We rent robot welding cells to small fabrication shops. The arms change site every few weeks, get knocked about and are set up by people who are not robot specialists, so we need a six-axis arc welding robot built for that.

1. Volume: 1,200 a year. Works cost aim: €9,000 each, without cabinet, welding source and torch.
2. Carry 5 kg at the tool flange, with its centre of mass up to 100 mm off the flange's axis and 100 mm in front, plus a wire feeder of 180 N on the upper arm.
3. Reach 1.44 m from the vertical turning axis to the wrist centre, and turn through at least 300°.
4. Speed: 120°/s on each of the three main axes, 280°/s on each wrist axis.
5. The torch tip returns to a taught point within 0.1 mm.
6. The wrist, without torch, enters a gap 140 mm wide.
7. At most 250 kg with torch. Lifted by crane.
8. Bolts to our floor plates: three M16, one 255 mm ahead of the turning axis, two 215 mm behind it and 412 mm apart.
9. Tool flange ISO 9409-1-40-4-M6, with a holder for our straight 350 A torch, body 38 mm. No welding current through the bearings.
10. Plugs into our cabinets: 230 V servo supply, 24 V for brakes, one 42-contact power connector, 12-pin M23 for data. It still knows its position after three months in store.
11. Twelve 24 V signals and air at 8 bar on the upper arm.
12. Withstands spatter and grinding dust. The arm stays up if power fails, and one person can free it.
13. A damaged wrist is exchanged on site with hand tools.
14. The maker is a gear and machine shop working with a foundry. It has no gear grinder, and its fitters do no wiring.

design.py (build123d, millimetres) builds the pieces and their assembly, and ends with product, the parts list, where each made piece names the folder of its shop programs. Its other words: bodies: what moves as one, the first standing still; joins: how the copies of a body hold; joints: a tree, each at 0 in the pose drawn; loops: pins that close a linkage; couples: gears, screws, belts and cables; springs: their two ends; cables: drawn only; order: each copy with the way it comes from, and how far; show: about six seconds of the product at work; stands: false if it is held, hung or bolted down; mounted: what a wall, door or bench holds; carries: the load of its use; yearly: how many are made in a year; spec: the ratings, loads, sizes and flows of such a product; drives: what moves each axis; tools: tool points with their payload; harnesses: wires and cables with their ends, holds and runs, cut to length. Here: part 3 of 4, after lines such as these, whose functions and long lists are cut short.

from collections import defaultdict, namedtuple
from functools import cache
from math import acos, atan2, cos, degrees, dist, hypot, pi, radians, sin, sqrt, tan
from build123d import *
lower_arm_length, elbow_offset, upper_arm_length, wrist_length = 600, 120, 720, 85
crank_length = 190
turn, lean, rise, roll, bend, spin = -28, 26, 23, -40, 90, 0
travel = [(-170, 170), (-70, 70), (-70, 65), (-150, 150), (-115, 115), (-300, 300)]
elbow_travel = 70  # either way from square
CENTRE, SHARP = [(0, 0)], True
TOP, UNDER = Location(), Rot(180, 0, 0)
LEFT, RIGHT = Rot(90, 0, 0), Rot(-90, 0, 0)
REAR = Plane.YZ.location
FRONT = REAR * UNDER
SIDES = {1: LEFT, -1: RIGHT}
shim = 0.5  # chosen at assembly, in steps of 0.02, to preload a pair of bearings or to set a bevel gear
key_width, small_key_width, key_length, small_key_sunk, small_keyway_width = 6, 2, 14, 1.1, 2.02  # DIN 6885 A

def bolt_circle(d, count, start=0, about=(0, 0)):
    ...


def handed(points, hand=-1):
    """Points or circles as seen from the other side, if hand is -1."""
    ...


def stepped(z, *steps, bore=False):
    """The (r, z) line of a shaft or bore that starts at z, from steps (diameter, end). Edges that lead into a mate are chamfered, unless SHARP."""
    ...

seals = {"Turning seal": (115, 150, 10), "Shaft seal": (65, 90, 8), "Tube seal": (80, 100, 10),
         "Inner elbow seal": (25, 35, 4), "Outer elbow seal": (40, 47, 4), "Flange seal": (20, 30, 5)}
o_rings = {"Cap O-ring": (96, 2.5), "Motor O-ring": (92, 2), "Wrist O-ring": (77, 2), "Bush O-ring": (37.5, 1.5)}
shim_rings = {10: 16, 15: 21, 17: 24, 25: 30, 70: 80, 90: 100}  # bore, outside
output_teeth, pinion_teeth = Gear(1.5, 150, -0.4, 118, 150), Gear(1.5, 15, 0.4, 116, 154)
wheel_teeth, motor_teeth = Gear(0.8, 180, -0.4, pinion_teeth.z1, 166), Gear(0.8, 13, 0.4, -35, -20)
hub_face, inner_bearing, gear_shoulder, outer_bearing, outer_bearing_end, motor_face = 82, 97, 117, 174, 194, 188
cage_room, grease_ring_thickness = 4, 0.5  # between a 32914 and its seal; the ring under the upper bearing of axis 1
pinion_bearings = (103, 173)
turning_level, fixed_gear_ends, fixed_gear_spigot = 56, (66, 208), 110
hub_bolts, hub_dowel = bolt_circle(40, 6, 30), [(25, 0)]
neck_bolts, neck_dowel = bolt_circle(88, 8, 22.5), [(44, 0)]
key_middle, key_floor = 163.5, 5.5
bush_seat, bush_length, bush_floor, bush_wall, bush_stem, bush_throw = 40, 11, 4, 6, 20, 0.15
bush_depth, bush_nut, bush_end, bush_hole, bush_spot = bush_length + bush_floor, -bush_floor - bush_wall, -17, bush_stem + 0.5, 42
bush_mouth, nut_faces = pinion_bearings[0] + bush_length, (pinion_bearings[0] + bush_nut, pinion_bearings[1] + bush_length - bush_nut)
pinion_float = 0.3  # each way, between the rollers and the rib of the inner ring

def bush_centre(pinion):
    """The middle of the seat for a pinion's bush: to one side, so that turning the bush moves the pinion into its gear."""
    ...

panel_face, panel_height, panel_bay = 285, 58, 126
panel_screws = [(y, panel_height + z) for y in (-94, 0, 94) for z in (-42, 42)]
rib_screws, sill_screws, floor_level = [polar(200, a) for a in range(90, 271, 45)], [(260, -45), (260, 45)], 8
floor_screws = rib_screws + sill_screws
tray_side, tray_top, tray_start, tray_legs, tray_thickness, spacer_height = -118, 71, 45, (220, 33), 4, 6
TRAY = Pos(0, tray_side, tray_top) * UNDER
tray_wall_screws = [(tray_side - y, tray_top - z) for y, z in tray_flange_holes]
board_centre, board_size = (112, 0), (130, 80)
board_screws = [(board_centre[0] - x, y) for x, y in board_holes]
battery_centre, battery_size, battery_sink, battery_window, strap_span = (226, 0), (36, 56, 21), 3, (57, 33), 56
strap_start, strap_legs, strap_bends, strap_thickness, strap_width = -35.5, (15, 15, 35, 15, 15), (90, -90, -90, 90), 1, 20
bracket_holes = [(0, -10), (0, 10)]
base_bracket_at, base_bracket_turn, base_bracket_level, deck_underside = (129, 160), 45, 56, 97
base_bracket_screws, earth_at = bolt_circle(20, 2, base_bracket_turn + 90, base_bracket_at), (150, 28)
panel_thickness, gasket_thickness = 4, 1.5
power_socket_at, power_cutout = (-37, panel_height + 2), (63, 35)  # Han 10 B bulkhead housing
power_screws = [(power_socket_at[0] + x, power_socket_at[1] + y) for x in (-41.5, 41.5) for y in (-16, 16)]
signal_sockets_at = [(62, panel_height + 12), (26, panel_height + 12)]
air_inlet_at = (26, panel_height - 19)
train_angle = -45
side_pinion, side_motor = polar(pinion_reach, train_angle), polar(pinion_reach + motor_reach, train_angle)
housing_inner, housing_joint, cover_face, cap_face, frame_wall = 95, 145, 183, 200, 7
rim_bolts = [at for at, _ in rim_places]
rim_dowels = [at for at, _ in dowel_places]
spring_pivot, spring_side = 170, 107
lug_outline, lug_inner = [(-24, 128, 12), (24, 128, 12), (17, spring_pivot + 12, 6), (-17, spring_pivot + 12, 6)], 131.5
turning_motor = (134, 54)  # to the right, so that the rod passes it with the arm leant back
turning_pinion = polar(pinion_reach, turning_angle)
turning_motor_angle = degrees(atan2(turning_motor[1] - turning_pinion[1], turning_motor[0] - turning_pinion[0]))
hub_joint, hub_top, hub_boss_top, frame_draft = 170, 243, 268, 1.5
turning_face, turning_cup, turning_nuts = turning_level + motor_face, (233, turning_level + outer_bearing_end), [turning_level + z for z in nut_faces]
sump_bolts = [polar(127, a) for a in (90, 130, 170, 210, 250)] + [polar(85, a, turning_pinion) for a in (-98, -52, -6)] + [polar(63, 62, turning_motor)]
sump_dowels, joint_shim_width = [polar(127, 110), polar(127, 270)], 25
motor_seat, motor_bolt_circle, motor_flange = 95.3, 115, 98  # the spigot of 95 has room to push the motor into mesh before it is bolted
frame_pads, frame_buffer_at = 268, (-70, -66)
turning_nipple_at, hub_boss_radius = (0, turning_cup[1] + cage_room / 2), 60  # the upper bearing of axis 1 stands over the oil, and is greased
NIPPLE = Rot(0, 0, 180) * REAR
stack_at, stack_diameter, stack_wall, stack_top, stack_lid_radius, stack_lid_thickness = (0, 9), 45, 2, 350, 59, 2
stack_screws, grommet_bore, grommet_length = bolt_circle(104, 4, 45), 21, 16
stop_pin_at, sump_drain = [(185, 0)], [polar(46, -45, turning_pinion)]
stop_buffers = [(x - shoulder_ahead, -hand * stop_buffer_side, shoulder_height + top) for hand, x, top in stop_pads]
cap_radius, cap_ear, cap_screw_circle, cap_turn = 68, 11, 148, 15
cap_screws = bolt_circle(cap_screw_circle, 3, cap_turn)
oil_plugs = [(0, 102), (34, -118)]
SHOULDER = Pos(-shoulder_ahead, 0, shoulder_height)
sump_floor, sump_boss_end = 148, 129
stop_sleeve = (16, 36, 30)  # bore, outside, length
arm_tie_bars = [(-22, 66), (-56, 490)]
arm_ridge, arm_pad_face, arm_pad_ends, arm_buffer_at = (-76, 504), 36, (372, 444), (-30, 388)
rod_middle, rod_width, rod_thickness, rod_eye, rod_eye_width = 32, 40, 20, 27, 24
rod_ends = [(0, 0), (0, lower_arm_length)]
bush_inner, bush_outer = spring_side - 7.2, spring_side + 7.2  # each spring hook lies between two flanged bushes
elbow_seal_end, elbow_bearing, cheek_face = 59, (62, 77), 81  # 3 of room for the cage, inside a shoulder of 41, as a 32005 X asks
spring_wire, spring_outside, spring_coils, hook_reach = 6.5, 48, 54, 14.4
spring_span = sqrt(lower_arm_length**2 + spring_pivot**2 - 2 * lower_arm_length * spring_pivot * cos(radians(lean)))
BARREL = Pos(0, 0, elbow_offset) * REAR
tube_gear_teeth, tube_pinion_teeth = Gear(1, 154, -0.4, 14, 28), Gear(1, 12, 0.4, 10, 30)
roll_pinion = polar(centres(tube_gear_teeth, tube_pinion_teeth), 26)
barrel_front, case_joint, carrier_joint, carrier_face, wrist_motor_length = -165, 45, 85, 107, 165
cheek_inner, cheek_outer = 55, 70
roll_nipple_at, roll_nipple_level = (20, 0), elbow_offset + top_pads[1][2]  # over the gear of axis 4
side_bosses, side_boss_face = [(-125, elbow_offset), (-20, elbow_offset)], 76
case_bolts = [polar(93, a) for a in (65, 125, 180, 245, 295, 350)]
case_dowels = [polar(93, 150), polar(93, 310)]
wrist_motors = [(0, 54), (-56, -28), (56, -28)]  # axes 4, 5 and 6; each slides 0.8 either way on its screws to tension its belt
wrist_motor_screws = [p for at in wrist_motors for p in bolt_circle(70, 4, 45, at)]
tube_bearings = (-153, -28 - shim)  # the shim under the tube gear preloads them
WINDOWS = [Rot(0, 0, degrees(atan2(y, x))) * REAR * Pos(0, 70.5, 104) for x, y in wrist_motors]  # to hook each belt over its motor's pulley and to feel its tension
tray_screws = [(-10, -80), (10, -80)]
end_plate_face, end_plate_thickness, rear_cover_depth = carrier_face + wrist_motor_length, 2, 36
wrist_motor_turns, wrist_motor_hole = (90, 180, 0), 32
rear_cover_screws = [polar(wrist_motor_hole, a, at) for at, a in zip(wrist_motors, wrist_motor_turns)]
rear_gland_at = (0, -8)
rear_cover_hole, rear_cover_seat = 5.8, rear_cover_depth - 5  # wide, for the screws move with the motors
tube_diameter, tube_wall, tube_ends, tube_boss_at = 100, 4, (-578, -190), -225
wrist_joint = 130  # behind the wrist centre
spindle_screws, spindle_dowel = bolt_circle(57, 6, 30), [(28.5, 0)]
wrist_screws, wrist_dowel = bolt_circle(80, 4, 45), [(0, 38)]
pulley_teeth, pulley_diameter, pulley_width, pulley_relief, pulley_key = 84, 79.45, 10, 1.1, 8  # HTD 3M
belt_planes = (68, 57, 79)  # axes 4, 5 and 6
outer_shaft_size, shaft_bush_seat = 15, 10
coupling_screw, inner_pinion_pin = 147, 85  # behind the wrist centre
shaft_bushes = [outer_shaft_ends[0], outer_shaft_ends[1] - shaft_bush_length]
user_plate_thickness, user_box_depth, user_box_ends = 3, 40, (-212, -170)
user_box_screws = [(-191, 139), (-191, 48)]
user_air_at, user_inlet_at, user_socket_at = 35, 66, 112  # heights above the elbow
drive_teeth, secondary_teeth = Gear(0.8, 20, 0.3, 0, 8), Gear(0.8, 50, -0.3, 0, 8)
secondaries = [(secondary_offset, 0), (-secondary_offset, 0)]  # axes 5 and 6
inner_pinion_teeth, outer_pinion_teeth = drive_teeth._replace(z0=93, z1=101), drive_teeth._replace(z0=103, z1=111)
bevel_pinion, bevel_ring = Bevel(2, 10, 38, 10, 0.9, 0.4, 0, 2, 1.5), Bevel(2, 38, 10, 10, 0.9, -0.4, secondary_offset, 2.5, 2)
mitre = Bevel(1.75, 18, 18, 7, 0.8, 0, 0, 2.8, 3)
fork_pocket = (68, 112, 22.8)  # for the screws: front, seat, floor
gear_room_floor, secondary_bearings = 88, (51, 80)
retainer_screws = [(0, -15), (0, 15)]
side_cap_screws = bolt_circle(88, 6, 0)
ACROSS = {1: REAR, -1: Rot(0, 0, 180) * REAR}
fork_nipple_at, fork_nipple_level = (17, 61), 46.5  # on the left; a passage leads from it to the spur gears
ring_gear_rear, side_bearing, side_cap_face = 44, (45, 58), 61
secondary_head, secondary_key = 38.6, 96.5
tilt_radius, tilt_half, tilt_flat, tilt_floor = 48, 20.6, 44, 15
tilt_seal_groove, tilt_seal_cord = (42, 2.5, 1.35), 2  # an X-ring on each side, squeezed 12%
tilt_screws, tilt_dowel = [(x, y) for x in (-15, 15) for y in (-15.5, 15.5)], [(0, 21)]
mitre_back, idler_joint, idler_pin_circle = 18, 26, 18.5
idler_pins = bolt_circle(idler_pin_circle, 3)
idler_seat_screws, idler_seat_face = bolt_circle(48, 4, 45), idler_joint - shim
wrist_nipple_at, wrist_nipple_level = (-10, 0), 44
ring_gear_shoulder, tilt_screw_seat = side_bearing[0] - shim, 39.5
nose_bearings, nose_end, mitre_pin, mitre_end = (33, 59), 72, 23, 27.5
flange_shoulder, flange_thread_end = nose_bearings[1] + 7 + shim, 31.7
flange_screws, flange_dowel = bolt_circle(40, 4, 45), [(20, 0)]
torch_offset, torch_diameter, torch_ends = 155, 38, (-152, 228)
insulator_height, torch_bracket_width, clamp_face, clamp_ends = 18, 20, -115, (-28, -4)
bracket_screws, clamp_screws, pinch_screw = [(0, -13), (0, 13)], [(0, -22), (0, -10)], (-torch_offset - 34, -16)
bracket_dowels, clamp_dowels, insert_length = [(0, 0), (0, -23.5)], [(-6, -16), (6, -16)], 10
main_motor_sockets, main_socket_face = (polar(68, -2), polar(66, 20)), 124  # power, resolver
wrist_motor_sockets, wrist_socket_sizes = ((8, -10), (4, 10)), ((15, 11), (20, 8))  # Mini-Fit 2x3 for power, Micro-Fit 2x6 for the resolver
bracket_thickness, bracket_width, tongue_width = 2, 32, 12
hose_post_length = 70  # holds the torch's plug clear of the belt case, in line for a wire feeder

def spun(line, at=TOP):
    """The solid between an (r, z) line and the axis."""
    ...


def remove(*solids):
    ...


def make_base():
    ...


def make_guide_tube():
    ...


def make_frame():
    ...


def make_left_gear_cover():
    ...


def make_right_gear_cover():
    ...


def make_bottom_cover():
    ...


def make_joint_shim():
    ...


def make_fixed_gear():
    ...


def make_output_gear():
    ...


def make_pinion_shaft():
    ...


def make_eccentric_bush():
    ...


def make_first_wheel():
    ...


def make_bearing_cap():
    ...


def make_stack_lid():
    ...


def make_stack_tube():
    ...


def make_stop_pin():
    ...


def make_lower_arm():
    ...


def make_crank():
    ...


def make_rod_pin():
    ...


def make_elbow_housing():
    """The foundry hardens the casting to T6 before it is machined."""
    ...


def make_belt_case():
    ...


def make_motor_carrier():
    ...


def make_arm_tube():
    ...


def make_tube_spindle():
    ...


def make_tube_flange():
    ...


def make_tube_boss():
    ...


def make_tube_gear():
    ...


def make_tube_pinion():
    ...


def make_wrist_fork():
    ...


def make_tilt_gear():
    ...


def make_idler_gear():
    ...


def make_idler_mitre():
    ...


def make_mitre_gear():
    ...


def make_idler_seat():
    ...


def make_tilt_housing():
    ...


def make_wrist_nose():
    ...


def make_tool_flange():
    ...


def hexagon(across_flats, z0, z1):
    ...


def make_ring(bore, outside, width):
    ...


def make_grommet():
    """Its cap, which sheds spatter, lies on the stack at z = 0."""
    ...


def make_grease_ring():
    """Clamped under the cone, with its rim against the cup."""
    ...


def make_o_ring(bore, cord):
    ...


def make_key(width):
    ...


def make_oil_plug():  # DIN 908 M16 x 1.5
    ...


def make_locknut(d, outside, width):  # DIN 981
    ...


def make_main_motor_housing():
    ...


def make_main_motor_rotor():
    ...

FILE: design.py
def make_fitting(thread, reach, across_flats, d, height, bore=0):
    """A socket, gland or air fitting: its thread points to -Z, and its hexagon stands on z = 0."""
    with BuildPart() as part:
        add([spun(stepped(-reach, (thread, 0), (d, height))), hexagon(across_flats, 0, 5)])
        if bore:
            Hole(bore / 2)
        else:
            remove(Pos(0, 0, height - 6) * make_ring(d - 6, d - 3, 6))
    return part.part


# ================================================================ Where each copy goes, and in which order
def along(place, direction=(0, 0, 1)):
    return [round(v, 5) for v in (place * Pos(*direction)).position - place.position]


def point(place, *at):
    return [round(v, 3) for v in (place * Pos(*at or (0, 0, 0))).position]


def up(z):
    return Pos(0, 0, z)


def about(angle):
    return Rot(0, 0, angle)


BASE = about(-turn)
LOWER, CRANK = SHOULDER * Rot(0, lean, 0), SHOULDER * Rot(0, rise, 0)
UPPER = LOWER * up(lower_arm_length) * Rot(0, rise - lean, 0)
ROD = CRANK * Pos(crank_length, 0, 0) * Rot(0, lean - rise, 0) * LEFT
CASE = UPPER * BARREL
TUBE = CASE * about(roll)
WRIST = TUBE * up(-upper_arm_length)
TILT = WRIST * Rot(-bend, 0, 0)
NOSE = TILT * UNDER
FLANGE = NOSE * about(spin)
TOOL = FLANGE * up(wrist_length)

places, joins, joints, couples = defaultdict(list), [], [], []
bodies = defaultdict(list, base=[])
standard_parts = {}


def put(piece, body, *at, join=None):
    """Places copies of a piece on a body, and gives their names. join is (copy, kind)."""
    names = [f"{piece}-{len(places[piece]) + k + 1}" for k in range(len(at))]
    places[piece] += at
    bodies[body] += names
    joins.extend([name, *join] for name in names if join)
    return names


def step(copies, side, travel=80, **more):
    """These copies come in against the Z axis of side."""
    return {"put": copies, "from": along(side), "travel": travel, **more}


def reached(straight, move):
    """The same step, for copies that get to the start of their straight way by another move."""
    return {"put": straight["put"], "path": [[round(v * straight["travel"], 3) for v in straight["from"]], move]}


def swung(place, angle):
    return {"at": point(place), "axis": along(place), "angle": angle}


def group(name, steps, side, travel, **more):
    return [{"group": name, "steps": steps}, step(["@" + name], side, travel, **more)]


def screws(d, length, body, face, points, z, standard="ISO4762"):
    name = {"ISO4762": "Screw", "ISO7380": "Button screw", "ISO4017": "Bolt"}[standard] + f" M{d}x{length}"
    standard_parts[name] = {"bought": f"{standard} M{d}x{length}", "finish": "blackened steel"}
    return step(put(name, body, *[face * Pos(*p, z) for p in points]), face, length + 10)


def dowels(d, length, body, face, points, z, tight_in):
    name = f"Dowel {d}x{length}"
    standard_parts[name] = {"bought": f"ISO2338 {d}x{length}"}
    return step(put(name, body, *[face * Pos(*p, z) for p in points], join=(tight_in, "press")), face, length + 10)


def set_screw(length, body, face, z, seat):
    name = f"Set screw M4x{length}"
    standard_parts[name] = {"bought": f"ISO4026 M4x{length}"}
    return step(put(name, body, face * REAR * Pos(0, z, seat + length)), face * REAR, length + 4)


def body_of(copy):
    return next(body for body, names in bodies.items() if copy in names)


def cross_pin(length, face, z, hub):
    return step(put(f"Roll pin 3x{length}", body_of(hub), face * REAR * Pos(0, z, -length / 2), join=(hub, "press")), face * REAR, length + 10)


def bearing(size, at, shaft, housing, end_play=0):
    return [put(f"Bearing {size} {name}", body_of(seat), at * up(z), join=(seat, "press"))[0] for name, seat, z in (("inner", shaft, 0), ("outer", housing, end_play))]


def shimmed(bore, body, at, side, travel=80):
    return step(put(f"Shim {bore}x{shim_rings[bore]}", body, at), side, travel)


def small_key(body, face, z, d, **more):
    return step(put("Small key", body, face * REAR * Pos(0, z, d / 2 - small_key_sunk), **more), face * REAR, 3)


def hinge(name, on, moves, place, **more):
    joints.append({"name": name, "type": "hinge", "on": on, "moves": moves, "at": point(place), "axis": along(place), **more})


def axis(number, on, moves, place, **more):
    pose = (turn, lean, rise, roll, bend, spin)[number - 1]
    hinge(f"axis {number}", on, moves, place, range=[end - pose for end in travel[number - 1]], **more)


def gears(follows, drive, ratio, *between):
    couples.append({"follows": follows, "drive": drive, "ratio": ratio, "between": list(between)})


def meshed(place, gear, mate_place, mate):
    """The place, turned about its axis until the gear's teeth stand in the gaps of its mate."""
    def toward(a, b):
        other = (a.inverse() * b * up(40)).position
        return degrees(atan2(other.Y, other.X))

    return place * about((toward(place, mate_place) + (180 + toward(mate_place, place) * mate.teeth) / gear.teeth) % (360 / gear.teeth))


def motor(size, number, body, at, rotor_at):
    hinge(f"motor {number}", body, f"rotor {number}", at * up(6))
    return [name for part in ("housing", "stator", "brake", "resolver") for name in put(f"{size} motor {part}", body, at)] + put(f"{size} motor rotor", f"rotor {number}", rotor_at)


def gear_train(number, box, gear, gear_place, sense, pinion_at, motor_at, motor_turn):
    """Pinion shaft and motor of a main axis: the steps for the two bushes, the shaft, its inner bearing, the bushes' nuts and the motor, and the motor's place."""
    body, shaft_place = f"pinion {number}", meshed(box * Pos(*pinion_at), pinion_teeth, gear_place, output_teeth)
    [shaft] = put("Pinion shaft", body, shaft_place)
    key = put("Key", body, shaft_place * REAR * Pos(0, key_middle, key_floor))
    [wheel] = put("First wheel", body, shaft_place, join=(shaft, "press"))
    seat = box * Pos(*bush_centre(pinion_at)) * about(degrees(atan2(*pinion_at[::-1])))
    seats = (seat * up(pinion_bearings[0]), seat * up(pinion_bearings[1] + bush_length) * Rot(0, 180, 0))
    cups = put("Eccentric bush", "frame", *seats)
    bushes = [group(cup.lower(), [{"put": [cup]}, step(put("Bush O-ring", "frame", at * up(-1.8)), at * UNDER, 30)], at, 80) for cup, at in zip(cups, seats)]
    nuts = [step(put("Bush locknut", "frame", at * up(bush_nut) * UNDER), at * UNDER, 12) for at in seats]
    shoulders = (shaft_place * up(bush_mouth) * UNDER, shaft_place * up(pinion_bearings[1]))
    inner, outer = (bearing("NJ202", at, shaft, cup, pinion_float) for at, cup in zip(shoulders, cups))
    hinge(body, "frame", body, shaft_place * up(pinion_bearings[0] + 6))
    flange = box * Pos(*motor_at, motor_face) * about(motor_turn)
    unit = motor("Main", number, "frame", flange, meshed(flange, motor_teeth, shaft_place, wheel_teeth))
    gears(body, f"axis {number}", sense * output_teeth.teeth / pinion_teeth.teeth, shaft, gear)
    gears(f"motor {number}", body, -wheel_teeth.teeth / motor_teeth.teeth, unit[-1], wheel)
    shaft_steps = [{"put": [shaft]}, step(key, shaft_place * REAR), step([wheel], box), step(outer, box)]
    motor_steps = group(f"motor {number}", [{"put": unit}, step(put("Motor O-ring", "frame", flange * up(-3.2)), box * UNDER, 50)], box, 60)
    return bushes, shaft_steps, step(inner, box * UNDER if number == 1 else box), nuts, motor_steps + [screws(8, 20, "frame", flange, bolt_circle(motor_bolt_circle, 4, 45), 10)], flange


# Screws, locknuts, threaded pins and the wrist nose are set in thread locker; the M10 and M12 screws are class 12.9.
# Axes 1 to 3 run in oil, with liquid sealant on their covers' joints. The upper bearing of axis 1 and the gears of axes 4 to 6 are greased through nipples
# The oil of axis 1 just covers its first wheel. The NJ202 above it is packed with grease for life, which the wheel's hub keeps in the cup
# ---------------------------------------------------------------- Axis 1
TURNING, STOP = up(turning_level), Pos(*stop_pin_at[0], sump_boss_end + 2)
[base], [frame], [bottom_cover] = put("Base", "base", BASE), put("Frame", "frame", TOP), put("Bottom cover", "frame", TOP)
[fixed_gear] = put("Fixed gear", "base", BASE * TURNING)
axis(1, "base", "frame", up(160))
bush_steps, shaft_steps, bearing_step, nut_steps, motor_steps, turning_flange = gear_train(1, TURNING, fixed_gear, BASE * TURNING, 1, turning_pinion, turning_motor, turning_motor_angle - 90)
main_motors = [turning_flange]
order = [
    {"put": [base]},
    dowels(8, 24, "base", BASE, neck_dowel, 110, base),
    *group("turning unit", [
        {"put": [frame]},
        *bush_steps[1],
        step(bearing("32914", TURNING * up(outer_bearing), fixed_gear, frame), UNDER, 100),
        step(put("Grease ring", "base", TURNING * up(outer_bearing)), UNDER, 100),
        *group("pinion 1", shaft_steps, UNDER, 100),
        step([fixed_gear], UNDER, 120),
        bearing_step,
        step(bearing("32924", TURNING * up(gear_shoulder) * UNDER, fixed_gear, bottom_cover), UNDER),
        dowels(8, 24, "frame", UNDER, handed(sump_dowels), -hub_joint - 12, frame),
        step(put("Joint shim", "frame", up(hub_joint)), UNDER),
        *group("bottom cover", [{"put": [bottom_cover]}, *bush_steps[0], step(put("Turning seal", "frame", up(sump_boss_end), join=(bottom_cover, "press")), TOP)], UNDER, 80),
        screws(8, 25, "frame", UNDER, handed(sump_bolts), -160),
        *group("stop pin", [{"put": put("Stop pin", "frame", STOP, join=(bottom_cover, "press"))}, step(put("Stop sleeve", "frame", STOP * up(-stop_sleeve[2])), TOP)], UNDER, 80),
        step(put("Oil plug", "frame", Pos(*sump_drain[0], sump_floor + 1) * UNDER), UNDER),
    ], TOP, 150),
    screws(10, 45, "base", BASE * UNDER, neck_bolts, -deck_underside),
    step(put("Shaft seal", "frame", up(turning_cup[1] + cage_room + seals["Shaft seal"][2]) * UNDER, join=(frame, "press")), TOP, 30),
    step(put("Grease nipple", "frame", NIPPLE * Pos(*turning_nipple_at, hub_boss_radius)), NIPPLE, 15),
    step(put("Guide tube", "base", BASE, join=(fixed_gear, "press")), TOP, 180),
    *group("cable stack", [{"put": put("Stack lid", "frame", up(hub_boss_top))}, step(put("Stack tube", "frame", Pos(*stack_at, hub_boss_top), join=("Stack lid-1", "weld")), TOP)], TOP, 60),
    screws(5, 10, "frame", TOP, stack_screws, hub_boss_top + stack_lid_thickness),
    *nut_steps,
    *motor_steps,
]

# ---------------------------------------------------------------- Axes 2 and 3
[lower_arm], [crank] = put("Lower arm", "lower arm", LOWER), put("Crank", "crank", CRANK * LEFT)
axis(2, "frame", "lower arm", SHOULDER * RIGHT * up(103), after={"axis 3": -rise})
axis(3, "frame", "crank", SHOULDER * RIGHT * up(-103), after={"axis 2": -lean})
order += [step(put("Shaft seal", "frame", SHOULDER * side * up(inner_bearing - cage_room - seals["Shaft seal"][2]), join=(frame, "press")), side) for side in SIDES.values()]
rod_pins = put("Rod pin", "crank", ROD, join=(crank, "press"))
shoulder_steps = group("lower arm", [{"put": [lower_arm]}, step(bearing("61912", CRANK * LEFT * up(48), crank, lower_arm), LEFT), step([crank], LEFT), step(rod_pins[:], LEFT)], TOP, 350)
for number, hand, link, name in ((2, -1, LOWER, "Right"), (3, 1, CRANK, "Left")):
    box, hub, driven = SHOULDER * SIDES[hand], link * SIDES[hand], (lower_arm, crank)[number - 2]
    [gear], [cover] = put("Output gear", body_of(driven), hub), put(f"{name} gear cover", "frame", box)
    bush_steps, shaft_steps, bearing_step, nut_steps, motor_steps, flange = gear_train(number, box, gear, hub, hand, *handed([side_pinion], hand), *handed([side_motor], hand), -hand * train_angle)
    main_motors.append(flange)
    plugs = [Pos(*at, 185) for at in handed(oil_plugs, hand)]
    order += [*bush_steps[0], nut_steps[0]]  # before the arm; the nut stays slack until the mesh is set, with arm and crank swung clear of it
    shoulder_steps += [
        step(bearing("32914", box * up(gear_shoulder) * UNDER, gear, frame), box),
        bearing_step,
        step([gear], box),
        dowels(16, 40, body_of(driven), hub, CENTRE, hub_face - 21, driven),
        dowels(6, 24, body_of(driven), hub, hub_dowel, hub_face - 11, driven),
        screws(12, 40, body_of(driven), hub, hub_bolts, 102),
        step(put("Bore cap", body_of(driven), hub * up(186), join=(gear, "press")), box),  # keeps the oil from the bolt holes
        *group(f"pinion {number}", shaft_steps, box, 80),
        dowels(8, 24, "frame", box, handed(rim_dowels, hand), housing_joint - 12, frame),
        *group(f"cover {number}", [{"put": [cover]}, *bush_steps[1]], box, 80),
        screws(8, 30, "frame", box, handed(rim_bolts, hand), 160),
        step(bearing("32914", box * up(outer_bearing), gear, cover), box),
        shimmed(90, "frame", box * up(outer_bearing_end), box),
        *group(f"cap {number}", [{"put": put("Bearing cap", "frame", box * about(cap_turn * hand))}, step(put("Cap O-ring", "frame", box * up(197.1)), box * UNDER)], box, 40),
        screws(8, 20, "frame", box, handed(cap_screws, hand), 205),
        step(put("Oil plug", "frame", *[box * at for at in plugs]), box),
        nut_steps[1],
        *motor_steps,
    ]
order += shoulder_steps

# ---------------------------------------------------------------- Axis 4
[housing], [belt_case], [carrier] = put("Elbow housing", "upper arm", UPPER), put("Belt case", "upper arm", CASE), put("Motor carrier", "upper arm", CASE)
[tube] = put("Arm tube", "tube", TUBE)
[spindle], [tube_flange] = (put(piece, "tube", TUBE, join=(tube, "weld")) for piece in ("Tube spindle", "Tube flange"))  # TIG, in a turning jig
tube_boss = put("Tube boss", "tube", TUBE * up(tube_boss_at) * RIGHT, join=(tube, "weld"))
[tube_gear] = put("Tube gear", "tube", TUBE)
ROLL_PINION = meshed(CASE * Pos(*roll_pinion) * about(150), tube_pinion_teeth, TUBE, tube_gear_teeth)
[tube_pinion] = put("Tube pinion", "pinion 4", ROLL_PINION)
hinge("elbow", "lower arm", "upper arm", UPPER * RIGHT, range=[lean - rise - elbow_travel, lean - rise + elbow_travel])  # at both ends the rod meets the arm's buffer
axis(4, "upper arm", "tube", CASE * up(-18))
hinge("pinion 4", "upper arm", "pinion 4", ROLL_PINION * up(49))
gears("pinion 4", "axis 4", -tube_gear_teeth.teeth / tube_pinion_teeth.teeth, tube_pinion, tube_gear)

# ---------------------------------------------------------------- Axes 5 and 6
[fork], [tilt_housing], [nose] = put("Wrist fork", "tube", WRIST), put("Tilt housing", "tilt", TILT), put("Wrist nose", "tilt", NOSE)
[tool_flange], [mitre_gear] = put("Tool flange", "flange", FLANGE), put("Mitre gear", "flange", FLANGE)
IDLER_MITRE = meshed(TILT * ACROSS[-1], mitre, FLANGE, mitre)
RINGS = {5: TILT * ACROSS[1], 6: IDLER_MITRE}
rings = {5: put("Tilt gear", "tilt", RINGS[5])[0], 6: put("Idler gear", "idler", RINGS[6])[0]}
SQUARE = {"axis 2": -lean, "axis 3": -rise}
axis(5, "tube", "tilt", WRIST * ACROSS[-1] * up(-48), after=SQUARE | {"axis 6": 90})  # the torch is turned aside, or it meets the tube
axis(6, "tilt", "flange", NOSE * up(67), after=SQUARE | {"axis 5": -bend})
# The idler mitre runs in the tilt housing and the idler gear in the fork; three fitted pins couple them, so motor 6 turns by the difference of axes 5 and 6.
[idler_mitre], [idler_seat] = put("Idler mitre", "idler mitre", IDLER_MITRE), put("Idler seat", "tilt", TILT * ACROSS[-1])
hinge("idler mitre", "tilt", "idler mitre", WRIST * ACROSS[-1] * up(22))
hinge("idler", "tube", "idler", WRIST * ACROSS[-1] * up(48))
gears("idler mitre", "axis 6", -1, idler_mitre, mitre_gear)
loops = [{"between": ["idler", "idler mitre"], "at": point(IDLER_MITRE, *idler_pins[0], idler_joint + 2), "axis": along(IDLER_MITRE)}]
SECONDARY, LONG, secondary_steps, wheel_steps, cheek_steps, wheels = {}, {}, [], [], [], {}
for number, hand, at in ((5, 1, secondaries[0]), (6, -1, secondaries[1])):
    body, side = f"secondary {number}", WRIST * ACROSS[hand]
    place = SECONDARY[number] = meshed(WRIST * Pos(*at) * about(90 - 90 * hand), bevel_pinion, RINGS[number], bevel_ring)
    LONG[number] = meshed(WRIST * about(240 - roll), drive_teeth, place, secondary_teeth)
    [shaft], [cap] = put("Secondary shaft", body, place), put("Side cap", "tube", side)
    [wheels[number]] = put("Secondary wheel", body, place * (up(111) * UNDER if number == 5 else up(93)), join=(shaft, "press"))
    hinge(body, "tube", body, place * up(57))
    gears(body, "axis 5" if number == 5 else "idler", hand * bevel_ring.teeth / bevel_pinion.teeth, shaft, rings[number])
    front, rear = (bearing(size, place * up(z), shaft, fork) for size, z in zip(("NA4901", "6000"), secondary_bearings))
    secondary_steps += [  # the shaft comes in through the cheek; its shim sets the bevel pinion
        step(front, WRIST), step(put("Bearing spacer", "tube", place), WRIST), reached(step([shaft], WRIST * UNDER, 65.8), along(side, (0, 0, 60))),
        shimmed(10, body, place * up(secondary_bearings[1] - shim), WRIST), step(rear, WRIST),
    ]
    wheel_steps += [reached(small_key(body, place, secondary_key, 10), along(WRIST, (0, 0, 60))), step([wheels[number]], WRIST)]
    if number == 5:
        cheek_steps += [dowels(4, 16, "tilt", RINGS[5], tilt_dowel, tilt_half - 6, tilt_housing), step([rings[5]], side), screws(4, 25, "tilt", RINGS[5], tilt_screws, tilt_screw_seat)]
    else:
        cheek_steps += [
            *group("idler mitre", [{"put": [idler_seat]}, step(bearing("6805", side * up(mitre_back + shim), idler_mitre, idler_seat), side),
                                   shimmed(25, "idler mitre", side * up(mitre_back), side * UNDER), step([idler_mitre], side * UNDER),
                                   dowels(3, 10, "idler mitre", IDLER_MITRE, idler_pins, idler_joint - 6, idler_mitre)], side, 60),
            screws(3, 10, "tilt", TILT * ACROSS[-1], idler_seat_screws, idler_seat_face, "ISO7380"),
            shimmed(25, "idler mitre", side * up(idler_seat_face), side), step([rings[6]], side),
        ]
    cheek_steps += [  # the shims behind the two ring gears set their mesh, and together preload the bearings of axis 5
        shimmed(15, body_of(rings[number]), side * up(ring_gear_shoulder), side),
        *group(f"side cap {number}", [{"put": [cap]}, step(bearing("3002", side * up(side_bearing[0]), rings[number], cap), side * UNDER), step(put("Wrist O-ring", "tube", side * up(49.4)), side * UNDER)], side, 40),
        screws(3, 10, "tube", side, side_cap_screws, 58, "ISO7380"),
        step(put("Sealing cap", "tube", side * up(side_bearing[1] + 0.3), join=(cap, "press")), side),
    ]
# Retaining compound carries the torque of the outer pinion without play, and the set screw clocks it.
[outer_shaft], [inner_shaft] = put("Outer shaft", "shaft 5", LONG[5] * up(upper_arm_length)), put("Inner shaft", "shaft 6", LONG[6] * up(upper_arm_length))
[outer_pinion], [inner_pinion] = put("Outer pinion", "shaft 5", LONG[5], join=(outer_shaft, "glue")), put("Inner pinion", "shaft 6", LONG[6])
for number, pinion, z in ((5, outer_pinion, 130), (6, inner_pinion, 74)):
    hinge(f"shaft {number}", "tube", f"shaft {number}", WRIST * up(z))
    gears(f"shaft {number}", f"secondary {number}", -secondary_teeth.teeth / drive_teeth.teeth, pinion, wheels[number])
wrist_steps = [
    {"put": [fork]},
    step(bearing("688", WRIST * up(72), inner_shaft, fork), WRIST),
    step(put("Grease nipple", "tube", WRIST * ACROSS[-1] * Pos(*fork_nipple_at, fork_nipple_level)), WRIST * ACROSS[-1], 20),
    *group("tilt housing", [
        {"put": [tilt_housing]},
        *[step(put("Tilt seal", "tilt", TILT * side * up(tilt_half - tilt_seal_groove[2])), TILT * side) for side in ACROSS.values()],
        step(put("Grease nipple", "tilt", TILT * RIGHT * Pos(*wrist_nipple_at, wrist_nipple_level)), TILT * RIGHT),
    ], WRIST * UNDER, 110),
    *secondary_steps,
    step(put("Bearing retainer", "tube", WRIST * up(gear_room_floor)), WRIST),
    screws(5, 8, "tube", WRIST, retainer_screws, gear_room_floor + 2, "ISO7380"),
    *wheel_steps,
    *cheek_steps,
    *group("nose", [  # the shim sets the mitre gear, and the nut preloads the bearings
        {"put": [nose]},
        *[step(bearing("6903", NOSE * up(z), tool_flange, nose), side) for z, side in zip(nose_bearings, (TILT, NOSE))],
        shimmed(17, "flange", NOSE * up(flange_shoulder - shim), NOSE),
        step(put("Flange seal", "tilt", NOSE * up(nose_end) * UNDER, join=(nose, "press")), NOSE),
        step([tool_flange], NOSE),
        step(put("Flange locknut", "flange", FLANGE * up(nose_bearings[0]) * UNDER), TILT),
        step([mitre_gear], TILT),
        dowels(4, 20, "flange", FLANGE * REAR, [(0, mitre_pin)], -10, mitre_gear),
    ], NOSE, 60),
]
long_shaft_steps = [
    {"put": [outer_shaft]},
    *[step(put("Shaft bush", "shaft 5", TUBE * up(z), join=(outer_shaft, "press")), side, 20) for z, side in zip(shaft_bushes, (CASE * UNDER, CASE))],
    step([outer_pinion], CASE * UNDER), set_screw(5, "shaft 5", LONG[5], coupling_screw, outer_shaft_size / 2 - 0.5),
    step(put("Shaft bush", "shaft 5", WRIST * up(outer_pinion_teeth.z0), join=(outer_pinion, "press")), CASE * UNDER),
    step(bearing("6804", WRIST * up(127), outer_pinion, tube_flange), CASE * UNDER),
    *group("inner shaft", [{"put": [inner_shaft]}, step([inner_pinion], WRIST * UNDER), cross_pin(10, LONG[6], inner_pinion_pin, inner_pinion)], CASE * UNDER, 750),
]

# ---------------------------------------------------------------- Belts and wrist motors
pulley_steps, wrist_motor_steps, wrist_motor_places = {}, [], []
for number, at, turned_by, plane, shaft, shaft_place in zip((4, 5, 6), wrist_motors, wrist_motor_turns, belt_planes, (tube_pinion, outer_shaft, inner_shaft),
                                                            (ROLL_PINION, LONG[5] * up(upper_arm_length), LONG[6] * up(upper_arm_length))):
    body = body_of(shaft)
    flange, centre = CASE * Pos(*at, carrier_face) * about(turned_by), roll_pinion if number == 4 else CENTRE[0]
    wrist_motor_places.append(flange)
    unit = motor("Wrist", number, "upper arm", flange, flange)
    [large] = put(("Pulley", "Outer pulley", "Inner pulley")[number - 4], body, shaft_place * up(plane), join=(shaft, "glue"))
    [small] = put("Motor pulley", f"rotor {number}", small_place := flange * up(plane - carrier_face), join=(unit[-1], "glue"))
    slant = about(degrees(atan2(at[1] - centre[1], at[0] - centre[0])))
    [belt] = put("Roll belt" if number == 4 else "Wrist belt", "upper arm", CASE * Pos(*centre, plane + 0.5) * slant)
    couples.append({"follows": f"motor {number}", "drive": body, "between": [small, large], "belt": belt})
    pulley_steps[number] = [small_key(body, shaft_place, plane + pulley_key, (12, outer_shaft_size, 8)[number - 4]), step([large], CASE), step([belt], CASE)]
    wrist_motor_steps += [  # the belt is held open through its window; the motor goes into it, and is drawn outward
        {"group": f"motor {number}", "steps": [{"put": unit}, small_key(f"rotor {number}", small_place, pulley_key, 8, join=(unit[-1], "glue")), step([small], CASE * UNDER)]},
        {"put": [f"@motor {number}"], "path": [along(CASE * slant, move) for move in ((0, 0, 4), (-5, 0, 0), (0, 0, 70))]},
    ]
upper_arm_steps = [
    {"put": [housing]},
    step(bearing("32914", CASE * up(tube_bearings[0]), spindle, housing), CASE * UNDER),
    step(put("Tube seal", "upper arm", CASE * up(barrel_front + 1), join=(housing, "press")), CASE * UNDER),
    *group("tube", [{"put": [tube]}, step([spindle], CASE), step([tube_flange], CASE * UNDER), step(tube_boss, TUBE * RIGHT)], CASE * UNDER, 180),
    step(bearing("32914", CASE * up(-8 - shim) * UNDER, spindle, housing), CASE),
    shimmed(70, "tube", CASE * up(-8 - shim), CASE),
    step(bearing("6900", ROLL_PINION * up(4), tube_pinion, housing), CASE),
    step([tube_gear], CASE),
    dowels(6, 24, "tube", TUBE, spindle_dowel, -16, spindle),
    screws(6, 30, "tube", TUBE, spindle_screws, 10),
    step([tube_pinion], CASE),
    dowels(6, 16, "upper arm", CASE, case_dowels, case_joint - 8, housing),
    *group("belt case", [{"put": [belt_case]}, *[step(bearing(size, place * up(case_joint), shaft, belt_case), CASE * UNDER)
                                                 for size, place, shaft in (("6001", ROLL_PINION, tube_pinion), ("6902", CASE, outer_shaft))]], CASE, 60),
    *group("long shafts", long_shaft_steps, CASE * UNDER, 730),
    *pulley_steps[5], *pulley_steps[4], *pulley_steps[6],
    dowels(6, 16, "upper arm", CASE, case_dowels, carrier_joint - 8, belt_case),
    *group("carrier", [{"put": [carrier]}, step(bearing("688", CASE * up(97), inner_shaft, carrier), CASE * UNDER)], CASE, 60),
    screws(6, 70, "upper arm", CASE, case_bolts, carrier_face - 7),
    *wrist_motor_steps,
    screws(5, 16, "upper arm", CASE, wrist_motor_screws, carrier_face + 8),
    *[step(put("Window cap", "upper arm", CASE * window * up(-4.3), join=(belt_case, "press")), CASE * window, 10) for window in WINDOWS],
    step(put("Grease nipple", "upper arm", UPPER * Pos(*roll_nipple_at, roll_nipple_level)), UPPER),
    dowels(6, 16, "tube", WRIST * UNDER, handed(wrist_dowel), -wrist_joint - 5, tube_flange),
    *group("wrist", wrist_steps, CASE * UNDER, 80),  # it comes off as a unit; both long shafts stay in the arm
    *[reached(screws(6, 25, "tube", WRIST * UNDER, [at], -fork_pocket[1]), along(WRIST * UNDER, (*at, 0))) for at in wrist_screws],
]

# ---------------------------------------------------------------- Elbow, rod and springs
[parallel_rod] = put("Parallel rod", "rod", ROD * up(rod_middle))
hinge("rod", "crank", "rod", ROD * up(rod_middle + 2))
loops += [{"between": ["rod", "upper arm"], "at": point(ROD, 0, lower_arm_length, rod_middle + 2), "axis": along(ROD)}]
rod_pins += put("Rod pin", "upper arm", ROD * Pos(*rod_ends[1]), join=(housing, "press"))
rod_group, rod_step = group("rod", [{"put": [parallel_rod]}, *[step(bearing("3004", ROD * Pos(*at, 26), pin, parallel_rod), RIGHT) for at, pin in zip(rod_ends, rod_pins)]], RIGHT, 25)
order += [rod_group, reached(rod_step, along(LOWER, (0, 0, 400))), *group("upper arm", upper_arm_steps, UPPER, 150), step(rod_pins[1:], LEFT, 60)]
for at, pin in zip(rod_ends, rod_pins):
    end = ROD * Pos(*at, 26) * UNDER
    order += [step(put("Rod washer", body_of(pin), end), end, 20), screws(8, 16, body_of(pin), end, CENTRE, 2)]
springs, spring_slant = [], degrees(atan2(lower_arm_length * sin(radians(lean)), lower_arm_length * cos(radians(lean)) - spring_pivot))
for hand, name in ((1, "left"), (-1, "right")):
    side, elbow, lug = SIDES[hand], UPPER * SIDES[hand], SHOULDER * up(spring_pivot) * SIDES[hand]
    [stub] = put("Stub shaft", "lower arm", elbow)
    line = SHOULDER * Pos(0, -hand * spring_side, spring_pivot) * Rot(0, spring_slant, 0)
    [spring] = put("Balance spring", "frame", line * up(-hook_reach))  # it swings about its lower pin and is hooked on with the arm upright; listed with the frame
    springs.append({"copy": spring, "from": ["frame", point(line)], "to": ["lower arm", point(line, 0, 0, spring_span)]})
    spring_steps, clips = [{"put": [spring]}], []
    for body, pin, groove in (("frame", lug, lug * up(bush_inner - 1.325)), ("lower arm", elbow, elbow * up(bush_outer + 0.025))):
        spring_steps += [step(put("Spring bush", body, pin * up(spring_side) * face), side * face, 30) for face in (TOP, UNDER)]
        clips.append(step(put("Retaining ring", body, groove), groove * FRONT, 25))
    order += [
        step(put("Inner elbow seal", "upper arm", elbow * up(cheek_inner), join=(housing, "press")), side),
        step([stub], side), step(bearing("32005", elbow * up(elbow_bearing[1]) * UNDER, stub, housing), side), step(put("Seal ring", "lower arm", elbow), side),
        step(put("Outer elbow seal", "upper arm", elbow * up(cheek_face) * UNDER, join=(housing, "press")), side), step(put("Locknut", "lower arm", elbow * up(cheek_face)), side),
        *group(f"{name} spring", spring_steps, side, 80, turn=swung(UPPER * RIGHT, 12)),
        step(put("Pin locknut", "frame", lug * up(lug_inner) * UNDER), line * FRONT, 50),
        step(put("Lifting eye", "frame", lug * up(housing_joint) * about(90 * hand)), side), step(put("Spring pin", "frame", lug), side),
        *clips,
    ]

order += [step(put("Stop buffer", "frame", *[Pos(at) for at in stop_buffers]), TOP, 12)]
order += [step(put("Buffer", body, at), at, 15) for body, at in (("frame", Pos(*frame_buffer_at, frame_pads)), ("lower arm", LOWER * REAR * Pos(*arm_buffer_at, arm_pad_face)))]

# ---------------------------------------------------------------- Board, sockets, brackets and covers
BELOW, PANEL = BASE * UNDER, BASE * REAR * up(panel_face + gasket_thickness + panel_thickness)
SHELF = BASE * TRAY * up(tray_thickness)
BATTERY = SHELF * Pos(*battery_centre) * about(-90)
BRACKET, EARTH = (BASE * Pos(*at, base_bracket_level) * about(180 + angle) * UNDER for at, angle in ((base_bracket_at, base_bracket_turn), (earth_at, 0)))
COVER = CASE * up(end_plate_face + end_plate_thickness)
GLAND = COVER * Pos(*rear_gland_at, rear_cover_depth + 2)
USER = UPPER * LEFT * up(side_boss_face + user_plate_thickness)
USER_INLET, USER_AIR = (USER * REAR * Pos(height, 20, user_box_ends[1]) for height in (user_inlet_at, user_air_at))
USER_SOCKET = USER * FRONT * Pos(user_socket_at, -20, -user_box_ends[0])
AIR_INLET = PANEL * Pos(*air_inlet_at, -panel_thickness) * UNDER
[board] = put("Measurement board", "base", SHELF * Pos(*board_centre, spacer_height) * about(180))
for piece, body, at in (("Cable bracket", "base", BRACKET), ("Cable tray", "upper arm", CASE * Pos(0, tray_screws[0][1], carrier_face) * about(-90))):
    order += [step(put(piece, body, at), at, 30), screws(5, 10, body, at, bracket_holes, bracket_thickness)]
order += [
    screws(5, 10, "base", EARTH, CENTRE, 0.8),
    {"group": "board tray", "steps": [
        {"put": put("Board tray", "base", BASE * TRAY)},
        step(put("Board spacer", "base", *[SHELF * Pos(*at) for at in board_screws]), SHELF),
        step([board], SHELF), screws(3, 5, "base", SHELF, board_screws, spacer_height + 1.6),
        step(put("Battery", "base", BATTERY), SHELF), step(put("Battery strap", "base", BATTERY), SHELF),
        screws(4, 5, "base", BATTERY, bolt_circle(strap_span, 2), strap_thickness),
    ]},
    {"put": ["@board tray"], "path": [along(BASE, move) for move in ((0, 84, 0), (260, 0, 0))]},
    screws(4, 14, "base", BASE * REAR, tray_wall_screws, panel_face),
    step(put("Gasket", "base", PANEL * up(-panel_thickness - gasket_thickness)), PANEL),
    *group("connector plate", [
        {"put": put("Connector plate", "base", PANEL * up(-panel_thickness))},
        step(put("Power socket", "base", PANEL * Pos(*power_socket_at)), PANEL), screws(4, 8, "base", PANEL, power_screws, 4, "ISO7380"),
        step(put("Signal socket", "base", *[PANEL * Pos(*at) for at in signal_sockets_at]), PANEL),
        step(put("Air inlet", "base", AIR_INLET), AIR_INLET),
    ], PANEL, 80),
    screws(5, 16, "base", PANEL, panel_screws, 0),
    *group("user plate", [
        {"put": put("User plate", "upper arm", USER * up(-user_plate_thickness))},
        step(put("Clinch nut", "upper arm", *[USER * Pos(*at, -user_plate_thickness) * UNDER for at in user_box_screws], join=("User plate-1", "press")), USER * UNDER),
    ], USER, 60),
    screws(8, 16, "upper arm", USER, side_bosses, 0),
    step(put("Motor end plate", "upper arm", CASE * up(end_plate_face)), CASE),
    # The harness comes finished. Its lower plugs go down the stack one by one, its upper ones up the lower arm and through the rear cover's hole; grommet and gland are split, and close round it.
    step(put("Grommet", "frame", Pos(*stack_at, stack_top), join=("Stack tube-1", "press")), TOP, 20),
    *group("user box", [
        {"put": put("User box", "upper arm", USER)},
        step(put("Signal socket", "upper arm", USER_SOCKET), USER_SOCKET),
        step(put("User inlet", "upper arm", USER_INLET) + put("Air fitting", "upper arm", USER_AIR), USER_AIR),
    ], USER, 60),
    screws(5, 40, "upper arm", USER, user_box_screws, user_box_depth - 5.5),
    step(put("Rear cover", "upper arm", COVER), CASE), step(put("Large gland", "upper arm", GLAND), CASE, 15),
    step(put("Washer M4", "upper arm", *[COVER * Pos(*at, rear_cover_seat) for at in rear_cover_screws]), CASE),
    screws(4, 40, "upper arm", COVER, rear_cover_screws, rear_cover_seat + 0.8),
    step(put("Floor plate", "base", BELOW * up(-floor_level)), BELOW),
    screws(5, 10, "base", BELOW, floor_screws, 1.5 - floor_level),
]

# ---------------------------------------------------------------- Torch
TORCH_AXIS = TOOL * Pos(0, -torch_offset, 0)
HOSE_CLIP = UPPER * RIGHT * Pos(*handed(side_bosses)[1], side_boss_face + hose_post_length) * about(180)
HOSE_END = HOSE_CLIP * Pos(0, 20, 9.6) * FRONT
[hose_clip] = put("Hose clip", "upper arm", HOSE_CLIP)
[torch_clamp], [insulator] = put("Torch clamp", "flange", TOOL), put("Tool insulator", "flange", TOOL)

order += [
    dowels(6, 16, "flange", TOOL, flange_dowel, -8, tool_flange),
    *group("insulator", [{"put": [insulator]}, step(put("Thread insert", "flange", *[TOOL * Pos(*at, insulator_height - insert_length) for at in bracket_screws]), TOOL),
                         dowels(5, 20, "flange", TOOL, bracket_dowels, insulator_height - 10, insulator)], TOOL, 60),
    step(put("Washer M6", "flange", *[TOOL * Pos(*at, insulator_height - 10) for at in flange_screws]), TOOL),
    screws(6, 20, "flange", TOOL, flange_screws, insulator_height - 8.4),
    *group("torch holder", [{"put": [torch_clamp]}, dowels(4, 16, "flange", TOOL * RIGHT, handed(clamp_dowels), clamp_face - 8, torch_clamp),
                            step(put("Torch bracket", "flange", TOOL), TOOL * RIGHT), screws(5, 30, "flange", TOOL * RIGHT, handed(clamp_screws), -95)], TOOL, 60),
    screws(6, 25, "flange", TOOL, bracket_screws, 30.5),
    step(put("Torch body", "flange", TORCH_AXIS, join=(torch_clamp, "clamp")) + put("Torch neck", "flange", TORCH_AXIS) + put("Torch nozzle", "flange", TORCH_AXIS), TOOL, 160),
    screws(5, 25, "flange", TOOL * REAR, [pinch_screw], 12),
    step(put("Hose post", "upper arm", HOSE_CLIP * up(-hose_post_length)), HOSE_CLIP),
    *group("hose end", [{"put": [hose_clip]}, step(put("Torch plug", "upper arm", HOSE_END, join=(hose_clip, "clamp")), HOSE_END, 40)], HOSE_CLIP, 60),
    screws(8, 12, "upper arm", HOSE_CLIP, CENTRE, 2),
]

# ================================================================ Wiring
# The cabinet, which is left out, holds the six servo stages and the two-channel stop chain; that chain drops the motor contactors and the brake supply.
# Rails: 3 x 230 V from each servo stage (axes 1 to 3: 4 A, 9 A peak; axes 4 to 6: 1.5 A, 4 A peak), through the power socket and six cores a motor;
#        24 V for the brakes (0.5 A and 0.3 A each) from the brake contactor, among those cores; with the cabinet locked off, a battery box in the power socket frees one brake at a time;
#        24 V 0.5 A for the measurement board through the first signal socket, with RS-422; 5 V on the board; 3.6 V from the battery.
# Earth: a core to each motor and a lead to the base's own screw. Fuses and motor protection are in the cabinet; the cell's fence guards the moving links.
# Resolvers: three screened pairs a motor, to J1 (axes 1 to 3) and J2 (axes 4 to 6) of the board, which earths each screen.
# Thermistors: all six in series, through the power socket to an isolated relay in the cabinet's stop chain. Nothing from a winding reaches the board.
# Nothing electric in the harness is thicker than 2.6, and it lies loose in axis 1: 170 degrees over 290 mm are 590 a metre, and it bears 690.
# Twelve user signals of 24 V (second signal socket; six pairs, screened to the plugs' shells) and air at 8 bar go to the box on the upper arm, which comes wired from the harness maker.
# The hose is not tied in the base, and twists over 670 mm. The moving harness unplugs at every end: four inline pairs part it from the connector plate.
X, Y, Z = (1, 0, 0), (0, 1, 0), (0, 0, 1)
link_nets = ["+24V", "GND", "TX+", "TX-", "RX+", "RX-"]
THERMISTOR_WIRE = "0.25 mm2 PTFE flex 600 V white"
COLOURS = "white brown green yellow grey pink blue red black violet orange turquoise".split()  # DIN 47100


def feedback_nets(number):
    return [net for winding in ("EXC", "SIN", "COS") for net in (f"{winding}{number}+", f"{winding}{number}-", "EARTH")]


def plug(copy, kind, place, **more):
    return {"on": copy, "by": kind, "at": point(place), "out": along(place), "row": along(place, (1, 0, 0)), **more}


def hold(place, at, direction, **how):
    return {"at": point(place, *at), "along": along(place, direction), **how}


def way(place, *points):
    return [point(place, *p) for p in points]


def behind_panel(piece, kind, at, depth, **more):
    return plug("Connector plate-1", kind, PANEL * Pos(*at, -depth) * UNDER, drawn=piece, **more)


def inline(name, way, **more):
    kind, at = inline_pairs[name]
    return {"by": kind, "at": point(BASE, *at), "out": along(BASE, (0, way, 0)), "row": along(BASE, X), "keyed": "coded housing", **more}


def user_pairs(start, end):
    return [{"kind": "2x0.14 screened twisted pair, PTFE torsion robot cable", "d": 2.6, "from": start, "to": end,
             "cores": [[f"USER{pin}", str(pin), str(pin), COLOURS[pin - 1], 0.5] for pin in (first, first + 1)]} for first in range(1, 13, 2)]


# Motors 1 to 3, motors 4 to 6, user signals, thermistors. Each plug passes the bore of the cable stack.
inline_pairs = {"X1": ("Mini-Fit 2x9", (175, 40, 24)), "X2": ("Mini-Fit 2x9", (190, 40, 46)), "X3": ("M12 12", (205, 105, 62)), "X4": ("Mini-Fit 2x1", (176, 40, 63))}
plate_ends = {
    "power": behind_panel("Power socket-1", "heavy-duty 42", power_socket_at, 14, amps=10),
    "user in": behind_panel("Signal socket-2", "M23 12", signal_sockets_at[1], 7, keyed="coded insert"),
    "earth": {"on": base, "by": "ring M5", "at": point(EARTH), "out": along(EARTH, X), "row": along(EARTH)},
    **{name: inline(name, -1, mates=f"Manipulator.{name}") for name in inline_pairs},
}
ends = {
    **{name: inline(name, 1, mates=f"{'User' if name == 'X3' else 'Power'} tail.{name}") for name in inline_pairs},
    "air in": plug("Air inlet-1", "fitting", AIR_INLET * up(20)),
    "air out": plug("Air fitting-1", "fitting", USER_AIR * up(20), after="@user box"),
    "user out": plug("User inlet-1", "M12 12", USER_INLET * up(14), after="@user box"),
    "J1": {"board": board, "ref": "J1", "keyed": "coding pin"},
    "J2": {"board": board, "ref": "J2", "keyed": "coding pin"},
}
holds = {
    "base": hold(BRACKET, (37, -15, 11), (-1, 0, 0), tie="Cable bracket-1"),
    "frame": hold(TOP, (*stack_at, stack_top - 3), Z, by="Grommet-1", after="Grommet-1"),
    "motors": hold(TOP, (34, 50, 325), (0, 0, -1)),
    "shoulder": hold(LOWER, (arm_tie_bars[0][0] + 15.5, 0, arm_tie_bars[0][1] + 20), Z, tie=lower_arm),
    "elbow": hold(LOWER, (arm_tie_bars[1][0] + 15.5, 0, arm_tie_bars[1][1] - 20), Z, tie=lower_arm),
    "tray": hold(UPPER, (165, 0, 0.5), X, tie="Cable tray-1"),
    "gland": hold(GLAND, (0, 0, 6), Z, by="Large gland-1", after="Large gland-1"),
    "side": hold(UPPER, (60, -86, 36), X, tie="User plate-1"),
}
runs = [
    # The loops in the base let the connector plate and the tray come out with their plugs on.
    {"via": ["X1", 225, *way(BASE, (195, 110, 24), (190, 158, 32), (160, 160, 40)), "base"], "cover": "ties"},
    {"via": ["X2", 220, *way(BASE, (205, 110, 40), (195, 160, 42), (160, 162, 44)), "base"], "cover": "ties"},
    {"via": ["X3", 150, *way(BASE, (175, 178, 52)), "base"], "cover": "sleeve"},
    {"via": ["X4", 190, *way(BASE, (180, 110, 60), (180, 155, 48), (158, 160, 46)), "base"], "cover": "twisted"},
    ["air in", 670, *way(BASE, (225, 45, 25), (218, 118, 22), (150, 125, 20), (75, 40, 27)), *way(TOP, (22, 16, 58), (14, 2, 130), (12, 5, 250), (11, 8, 280)), "frame"],
    {"via": ["J2", 535, *way(BASE, (0, -85, 42), (40, -55, 30), (150, -10, 28), (195, 80, 26), (185, 135, 28), (150, 142, 34)), "base"], "cover": "ties"},
    {"via": ["J1", 590, *way(BASE, (-20, -100, 36), (20, -38, 26), (125, 10, 24), (175, 80, 24), (178, 125, 26), (150, 138, 32)), "base"], "cover": "ties"},
    ["base", 455, *way(TOP, (16, 68, 32), (0, 20, 55), (-5, 0, 130), (-5, 4, 250), (-4, 7, 280)), "frame"],  # twists in the guide tube and the stack, beside the hose
    {"via": ["frame", 120, *way(TOP, (8, 26, 384), (28, 48, 366)), "motors"], "cover": "orange sleeve"},  # back down, on the side away from the crank
    {"via": ["frame", 310, *way(TOP, (-60, 0, 410), (-130, 0, 460)), "shoulder"], "cover": "braid"},
    {"via": ["shoulder", 388, "elbow"], "cover": "braid"},
    {"via": ["elbow", 312, *way(UPPER, (10, 0, -12)), "tray"], "cover": "braid"},
    {"via": ["tray", 435, *way(UPPER, (270, 0, -16), (330, 0, -62), (378, 0, -5), (375, 0, 80)), "gland"], "cover": "sleeve"},
    {"via": ["tray", 390, *way(UPPER, (235, -12, -14), (268, -58, -20), (215, -104, 5), (130, -96, 33)), "side"], "cover": "sleeve"},
    {"via": ["side", 190, "user out"], "cover": "sleeve"}, {"via": ["side", 215, "air out"], "cover": "sleeve"},
]
tail_wires = [["PTC0", "power.39", "X4.1", THERMISTOR_WIRE, 0.005], ["PTC6", "power.40", "X4.2", THERMISTOR_WIRE, 0.005],
              ["PE", "power.42", "earth.1", "1.5 mm2 green-yellow"]]  # on the socket's own earth contact, which has no number
thermistor_pins = ["X4.1", *[f"resolver {number}.{pin}" for number in range(1, 7) for pin in (10, 11)], "X4.2"]
wires = [[f"PTC{k}", *thermistor_pins[2 * k:2 * k + 2], THERMISTOR_WIRE, 0.005] for k in range(7)]
trunk = [{"kind": "PU hose 8x6 black", "d": 8, "from": "air in", "to": "air out"}, *user_pairs("X3", "user out")]
for k, flange in enumerate(main_motors + wrist_motor_places):
    number, main = k + 1, k < 3
    power, resolver, case = f"motor {number}", f"resolver {number}", f"{'Main' if main else 'Wrist'} motor housing-{k % 3 + 1}"
    amps, brake_amps, section = (4, 0.5, 0.75) if main else (1.5, 0.3, 0.5)
    phases = [(f"U{number}", "brown", amps), (f"V{number}", "black", amps), (f"W{number}", "grey", amps),
              (f"BRAKE{number}+", "red", brake_amps), (f"BRAKE{number}-", "blue", brake_amps), (f"PE{number}", "green-yellow", 0)]
    for pin, (net, colour, load) in enumerate(phases, 1):
        joint, size = f"X{k // 3 + 1}.{6 * (k % 3) + pin}", f"{section} mm2 PTFE flex 600 V {colour}"
        tail_wires.append([net, f"power.{6 * k + pin}", joint, size, load])
        wires.append([net, joint, f"{power}.{pin}", size, load])
    source, nets = f"J{k // 3 + 1}", feedback_nets(number)
    cores = [[net, str(len(nets) * (k % 3) + pin), str(pin), colour, 0.02] for pin, (net, colour) in enumerate(zip(nets, COLOURS), 1)]
    trunk += [{"kind": "2x0.08 screened twisted pair with drain wire, PTFE torsion robot cable", "d": 2.6, "from": source, "to": resolver, "cores": cores[first:first + 3]} for first in (0, 3, 6)]
    for socket, end in enumerate((power, resolver)):
        if main:
            ends[end] = plug(case, ("M17 6", "M12 12")[socket], flange * Pos(*main_motor_sockets[socket], main_socket_face) * UNDER)
        else:
            ends[end] = plug(case, ("Mini-Fit 2x3", "Micro-Fit 2x6")[socket], flange * Pos(*wrist_motor_sockets[socket], wrist_motor_length), keyed="lead length")
            runs.append(["gland", ((103, 103), (93, 103), (98, 93))[k - 3][socket], end])
for number, lengths, fork_at, direction, points in (
        (1, (190, 105, 135), (165, -22, 270), (1, 0.5, 0), [(58, 14, 280), (110, -20, 270)]),
        (2, (210, 113, 115), (84, 172, 345), (-0.2, 0.8, 0.5), [(42, 65, 285), (70, 108, 275)]),
        (3, (300, 109, 140), (84, -172, 350), (-0.2, -0.8, 0.5), [(48, 8, 280), (60, -55, 262), (86, -115, 282)])):
    holds[f"fork {number}"] = hold(TOP, fork_at, direction)
    runs += [{"via": ["motors", lengths[0], *way(TOP, *points), f"fork {number}"], "cover": "orange sleeve"},
             *[{"via": [f"fork {number}", length, f"{end} {number}"], "cover": "orange sleeve"} for end, length in zip(("motor", "resolver"), lengths[1:])]]
harnesses = [
    {"name": "Manipulator", "after": "Motor end plate-1", "ends": ends, "holds": holds, "runs": runs, "wires": wires, "cables": trunk},
    {"name": "Power tail", "after": "Motor end plate-1", "ends": {name: plate_ends[name] for name in ("power", "earth", "X1", "X2", "X4")}, "wires": tail_wires,
     "runs": [["power", 160, *way(BASE, (190, -25, 35)), "X1"], ["power", 140, *way(BASE, (205, -25, 52)), "X2"], ["power", 150, *way(BASE, (195, -20, 66)), "X4"],
              ["earth", 200, *way(BASE, (112, 10, 50), (125, -35, 45), (170, -50, 50)), "power"]]},
    {"name": "User tail", "after": "Motor end plate-1", "ends": {name: plate_ends[name] for name in ("user in", "X3")}, "cables": user_pairs("user in", "X3"),
     "runs": [{"via": ["user in", 105, "X3"], "cover": "sleeve"}]},
    {"name": "User box", "after": "User inlet-1", "runs": [["inlet", 65, "socket"]],
     "ends": {"inlet": plug("User box-1", "M12 12", USER_INLET * up(-6) * UNDER, drawn="User inlet-1", fitted_in_place=True),
              "socket": plug("User box-1", "M23 12", USER_SOCKET * up(-7) * UNDER, drawn="Signal socket-3", fitted_in_place=True)},
     "wires": [[f"USER{pin}", f"inlet.{pin}", f"socket.{pin}", f"0.14 mm2 flex {colour}", 0.5] for pin, colour in enumerate(COLOURS, 1)]},
    {"name": "Link", "after": "Motor end plate-1", "runs": [["socket", 355, *way(BASE, (175, 55, 45), (135, -20, 40), (150, -105, 22)), "J3"]],
     "ends": {"socket": behind_panel("Signal socket-1", "M23 12", signal_sockets_at[0], 7), "J3": {"board": board, "ref": "J3"}},
     "cables": [{"kind": "6x0.14 screened cable", "d": 5, "from": "socket", "to": "J3", "cores": [[net, str(k + 1), str(k + 1), COLOURS[k], 0.5 if k < 2 else 0.03] for k, net in enumerate(link_nets)]}]},
    {"name": "Battery", "after": "@board tray", "runs": [{"via": ["cell", 50, "J4"], "cover": "twisted"}],
     "ends": {"cell": plug("Battery-1", "lead", BATTERY * Pos(0, -battery_size[1] / 2, battery_size[2] / 2 - 1.5) * LEFT, pitch=3), "J4": {"board": board, "ref": "J4"}},
     "wires": [["BAT", "cell.1", "J4.1", "AWG26 red", 0.01], ["GND", "cell.2", "J4.2", "AWG26 black", 0.01]]},
]
# The torch is sold with its hose, which carries welding current, gas and wire from the plug for the cell's wire feeder.
cables = [{"d": 15, "finish": "black rubber", "through": [
    ["flange", point(TORCH_AXIS, 0, 0, torch_ends[0]), along(TOOL, (0, 0, -1))],
    ["tube", point(WRIST, 0, 148, -55), along(WRIST)],
    ["tube", point(WRIST, 15, 78, 130), along(WRIST, (0.25, -0.4, 1))],
    *[["upper arm", point(HOSE_END, 0, 0, z), along(CASE)] for z in (-70, -20)]]}]


def copies(name, piece):
    return [place * piece for place in places[name]]


if __name__ == "__main__":
    assembly = Compound(children=[
        *copies("Base", make_base()),  # Base
        *copies("Frame", make_frame()),  # Frame
        *copies("Bottom cover", make_bottom_cover()),  # Bottom cover
        *copies("Fixed gear", make_fixed_gear()),  # Fixed gear
        *copies("Pinion shaft", make_pinion_shaft()),  # Pinion shaft
        *copies("Key", make_key(key_width)),  # Key
        *copies("Small key", make_key(small_key_width)),  # Small key
        *copies("Eccentric bush", make_eccentric_bush()),  # Eccentric bush
        *copies("Bush O-ring", make_o_ring(*o_rings["Bush O-ring"])),  # Bush O-ring
        *copies("Bush locknut", make_locknut(bush_stem, 32, 6)),  # Bush locknut
        *copies("Grease ring", make_grease_ring()),  # Grease ring
        *copies("Joint shim", make_joint_shim()),  # Joint shim
        *copies("First wheel", make_first_wheel()),  # First wheel
        *copies("Main motor housing", make_main_motor_housing()),  # Main motor housing
        *copies("Main motor rotor", make_main_motor_rotor()),  # Main motor rotor
        *copies("Stop pin", make_stop_pin()),  # Stop pin
        *copies("Stop sleeve", make_ring(*stop_sleeve)),  # Stop sleeve
        *copies("Oil plug", make_oil_plug()),  # Oil plug
        *copies("Guide tube", make_guide_tube()),  # Guide tube
        *copies("Stack lid", make_stack_lid()),  # Stack lid
        *copies("Stack tube", make_stack_tube()),  # Stack tube
        *copies("Grommet", make_grommet()),  # Grommet
        *copies("Lower arm", make_lower_arm()),  # Lower arm
        *copies("Crank", make_crank()),  # Crank
        *copies("Rod pin", make_rod_pin()),  # Rod pin
        *copies("Output gear", make_output_gear()),  # Output gear
        *copies("Right gear cover", make_right_gear_cover()),  # Right gear cover
        *copies("Bearing cap", make_bearing_cap()),  # Bearing cap
        *copies("Left gear cover", make_left_gear_cover()),  # Left gear cover
        *copies("Elbow housing", make_elbow_housing()),  # Elbow housing
        *copies("Belt case", make_belt_case()),  # Belt case
        *copies("Motor carrier", make_motor_carrier()),  # Motor carrier
        *copies("Arm tube", make_arm_tube()),  # Arm tube
        *copies("Tube spindle", make_tube_spindle()),  # Tube spindle
        *copies("Tube flange", make_tube_flange()),  # Tube flange
        *copies("Tube boss", make_tube_boss()),  # Tube boss
        *copies("Tube gear", make_tube_gear()),  # Tube gear
        *copies("Tube pinion", make_tube_pinion()),  # Tube pinion
        *copies("Wrist fork", make_wrist_fork()),  # Wrist fork
        *copies("Tilt housing", make_tilt_housing()),  # Tilt housing
        *copies("Wrist nose", make_wrist_nose()),  # Wrist nose
        *copies("Tool flange", make_tool_flange()),  # Tool flange
        *copies("Mitre gear", make_mitre_gear()),  # Mitre gear
        *copies("Tilt gear", make_tilt_gear()),  # Tilt gear
        *copies("Idler gear", make_idler_gear()),  # Idler gear
        *copies("Idler mitre", make_idler_mitre()),  # Idler mitre
        *copies("Idler seat", make_idler_seat()),  # Idler seat
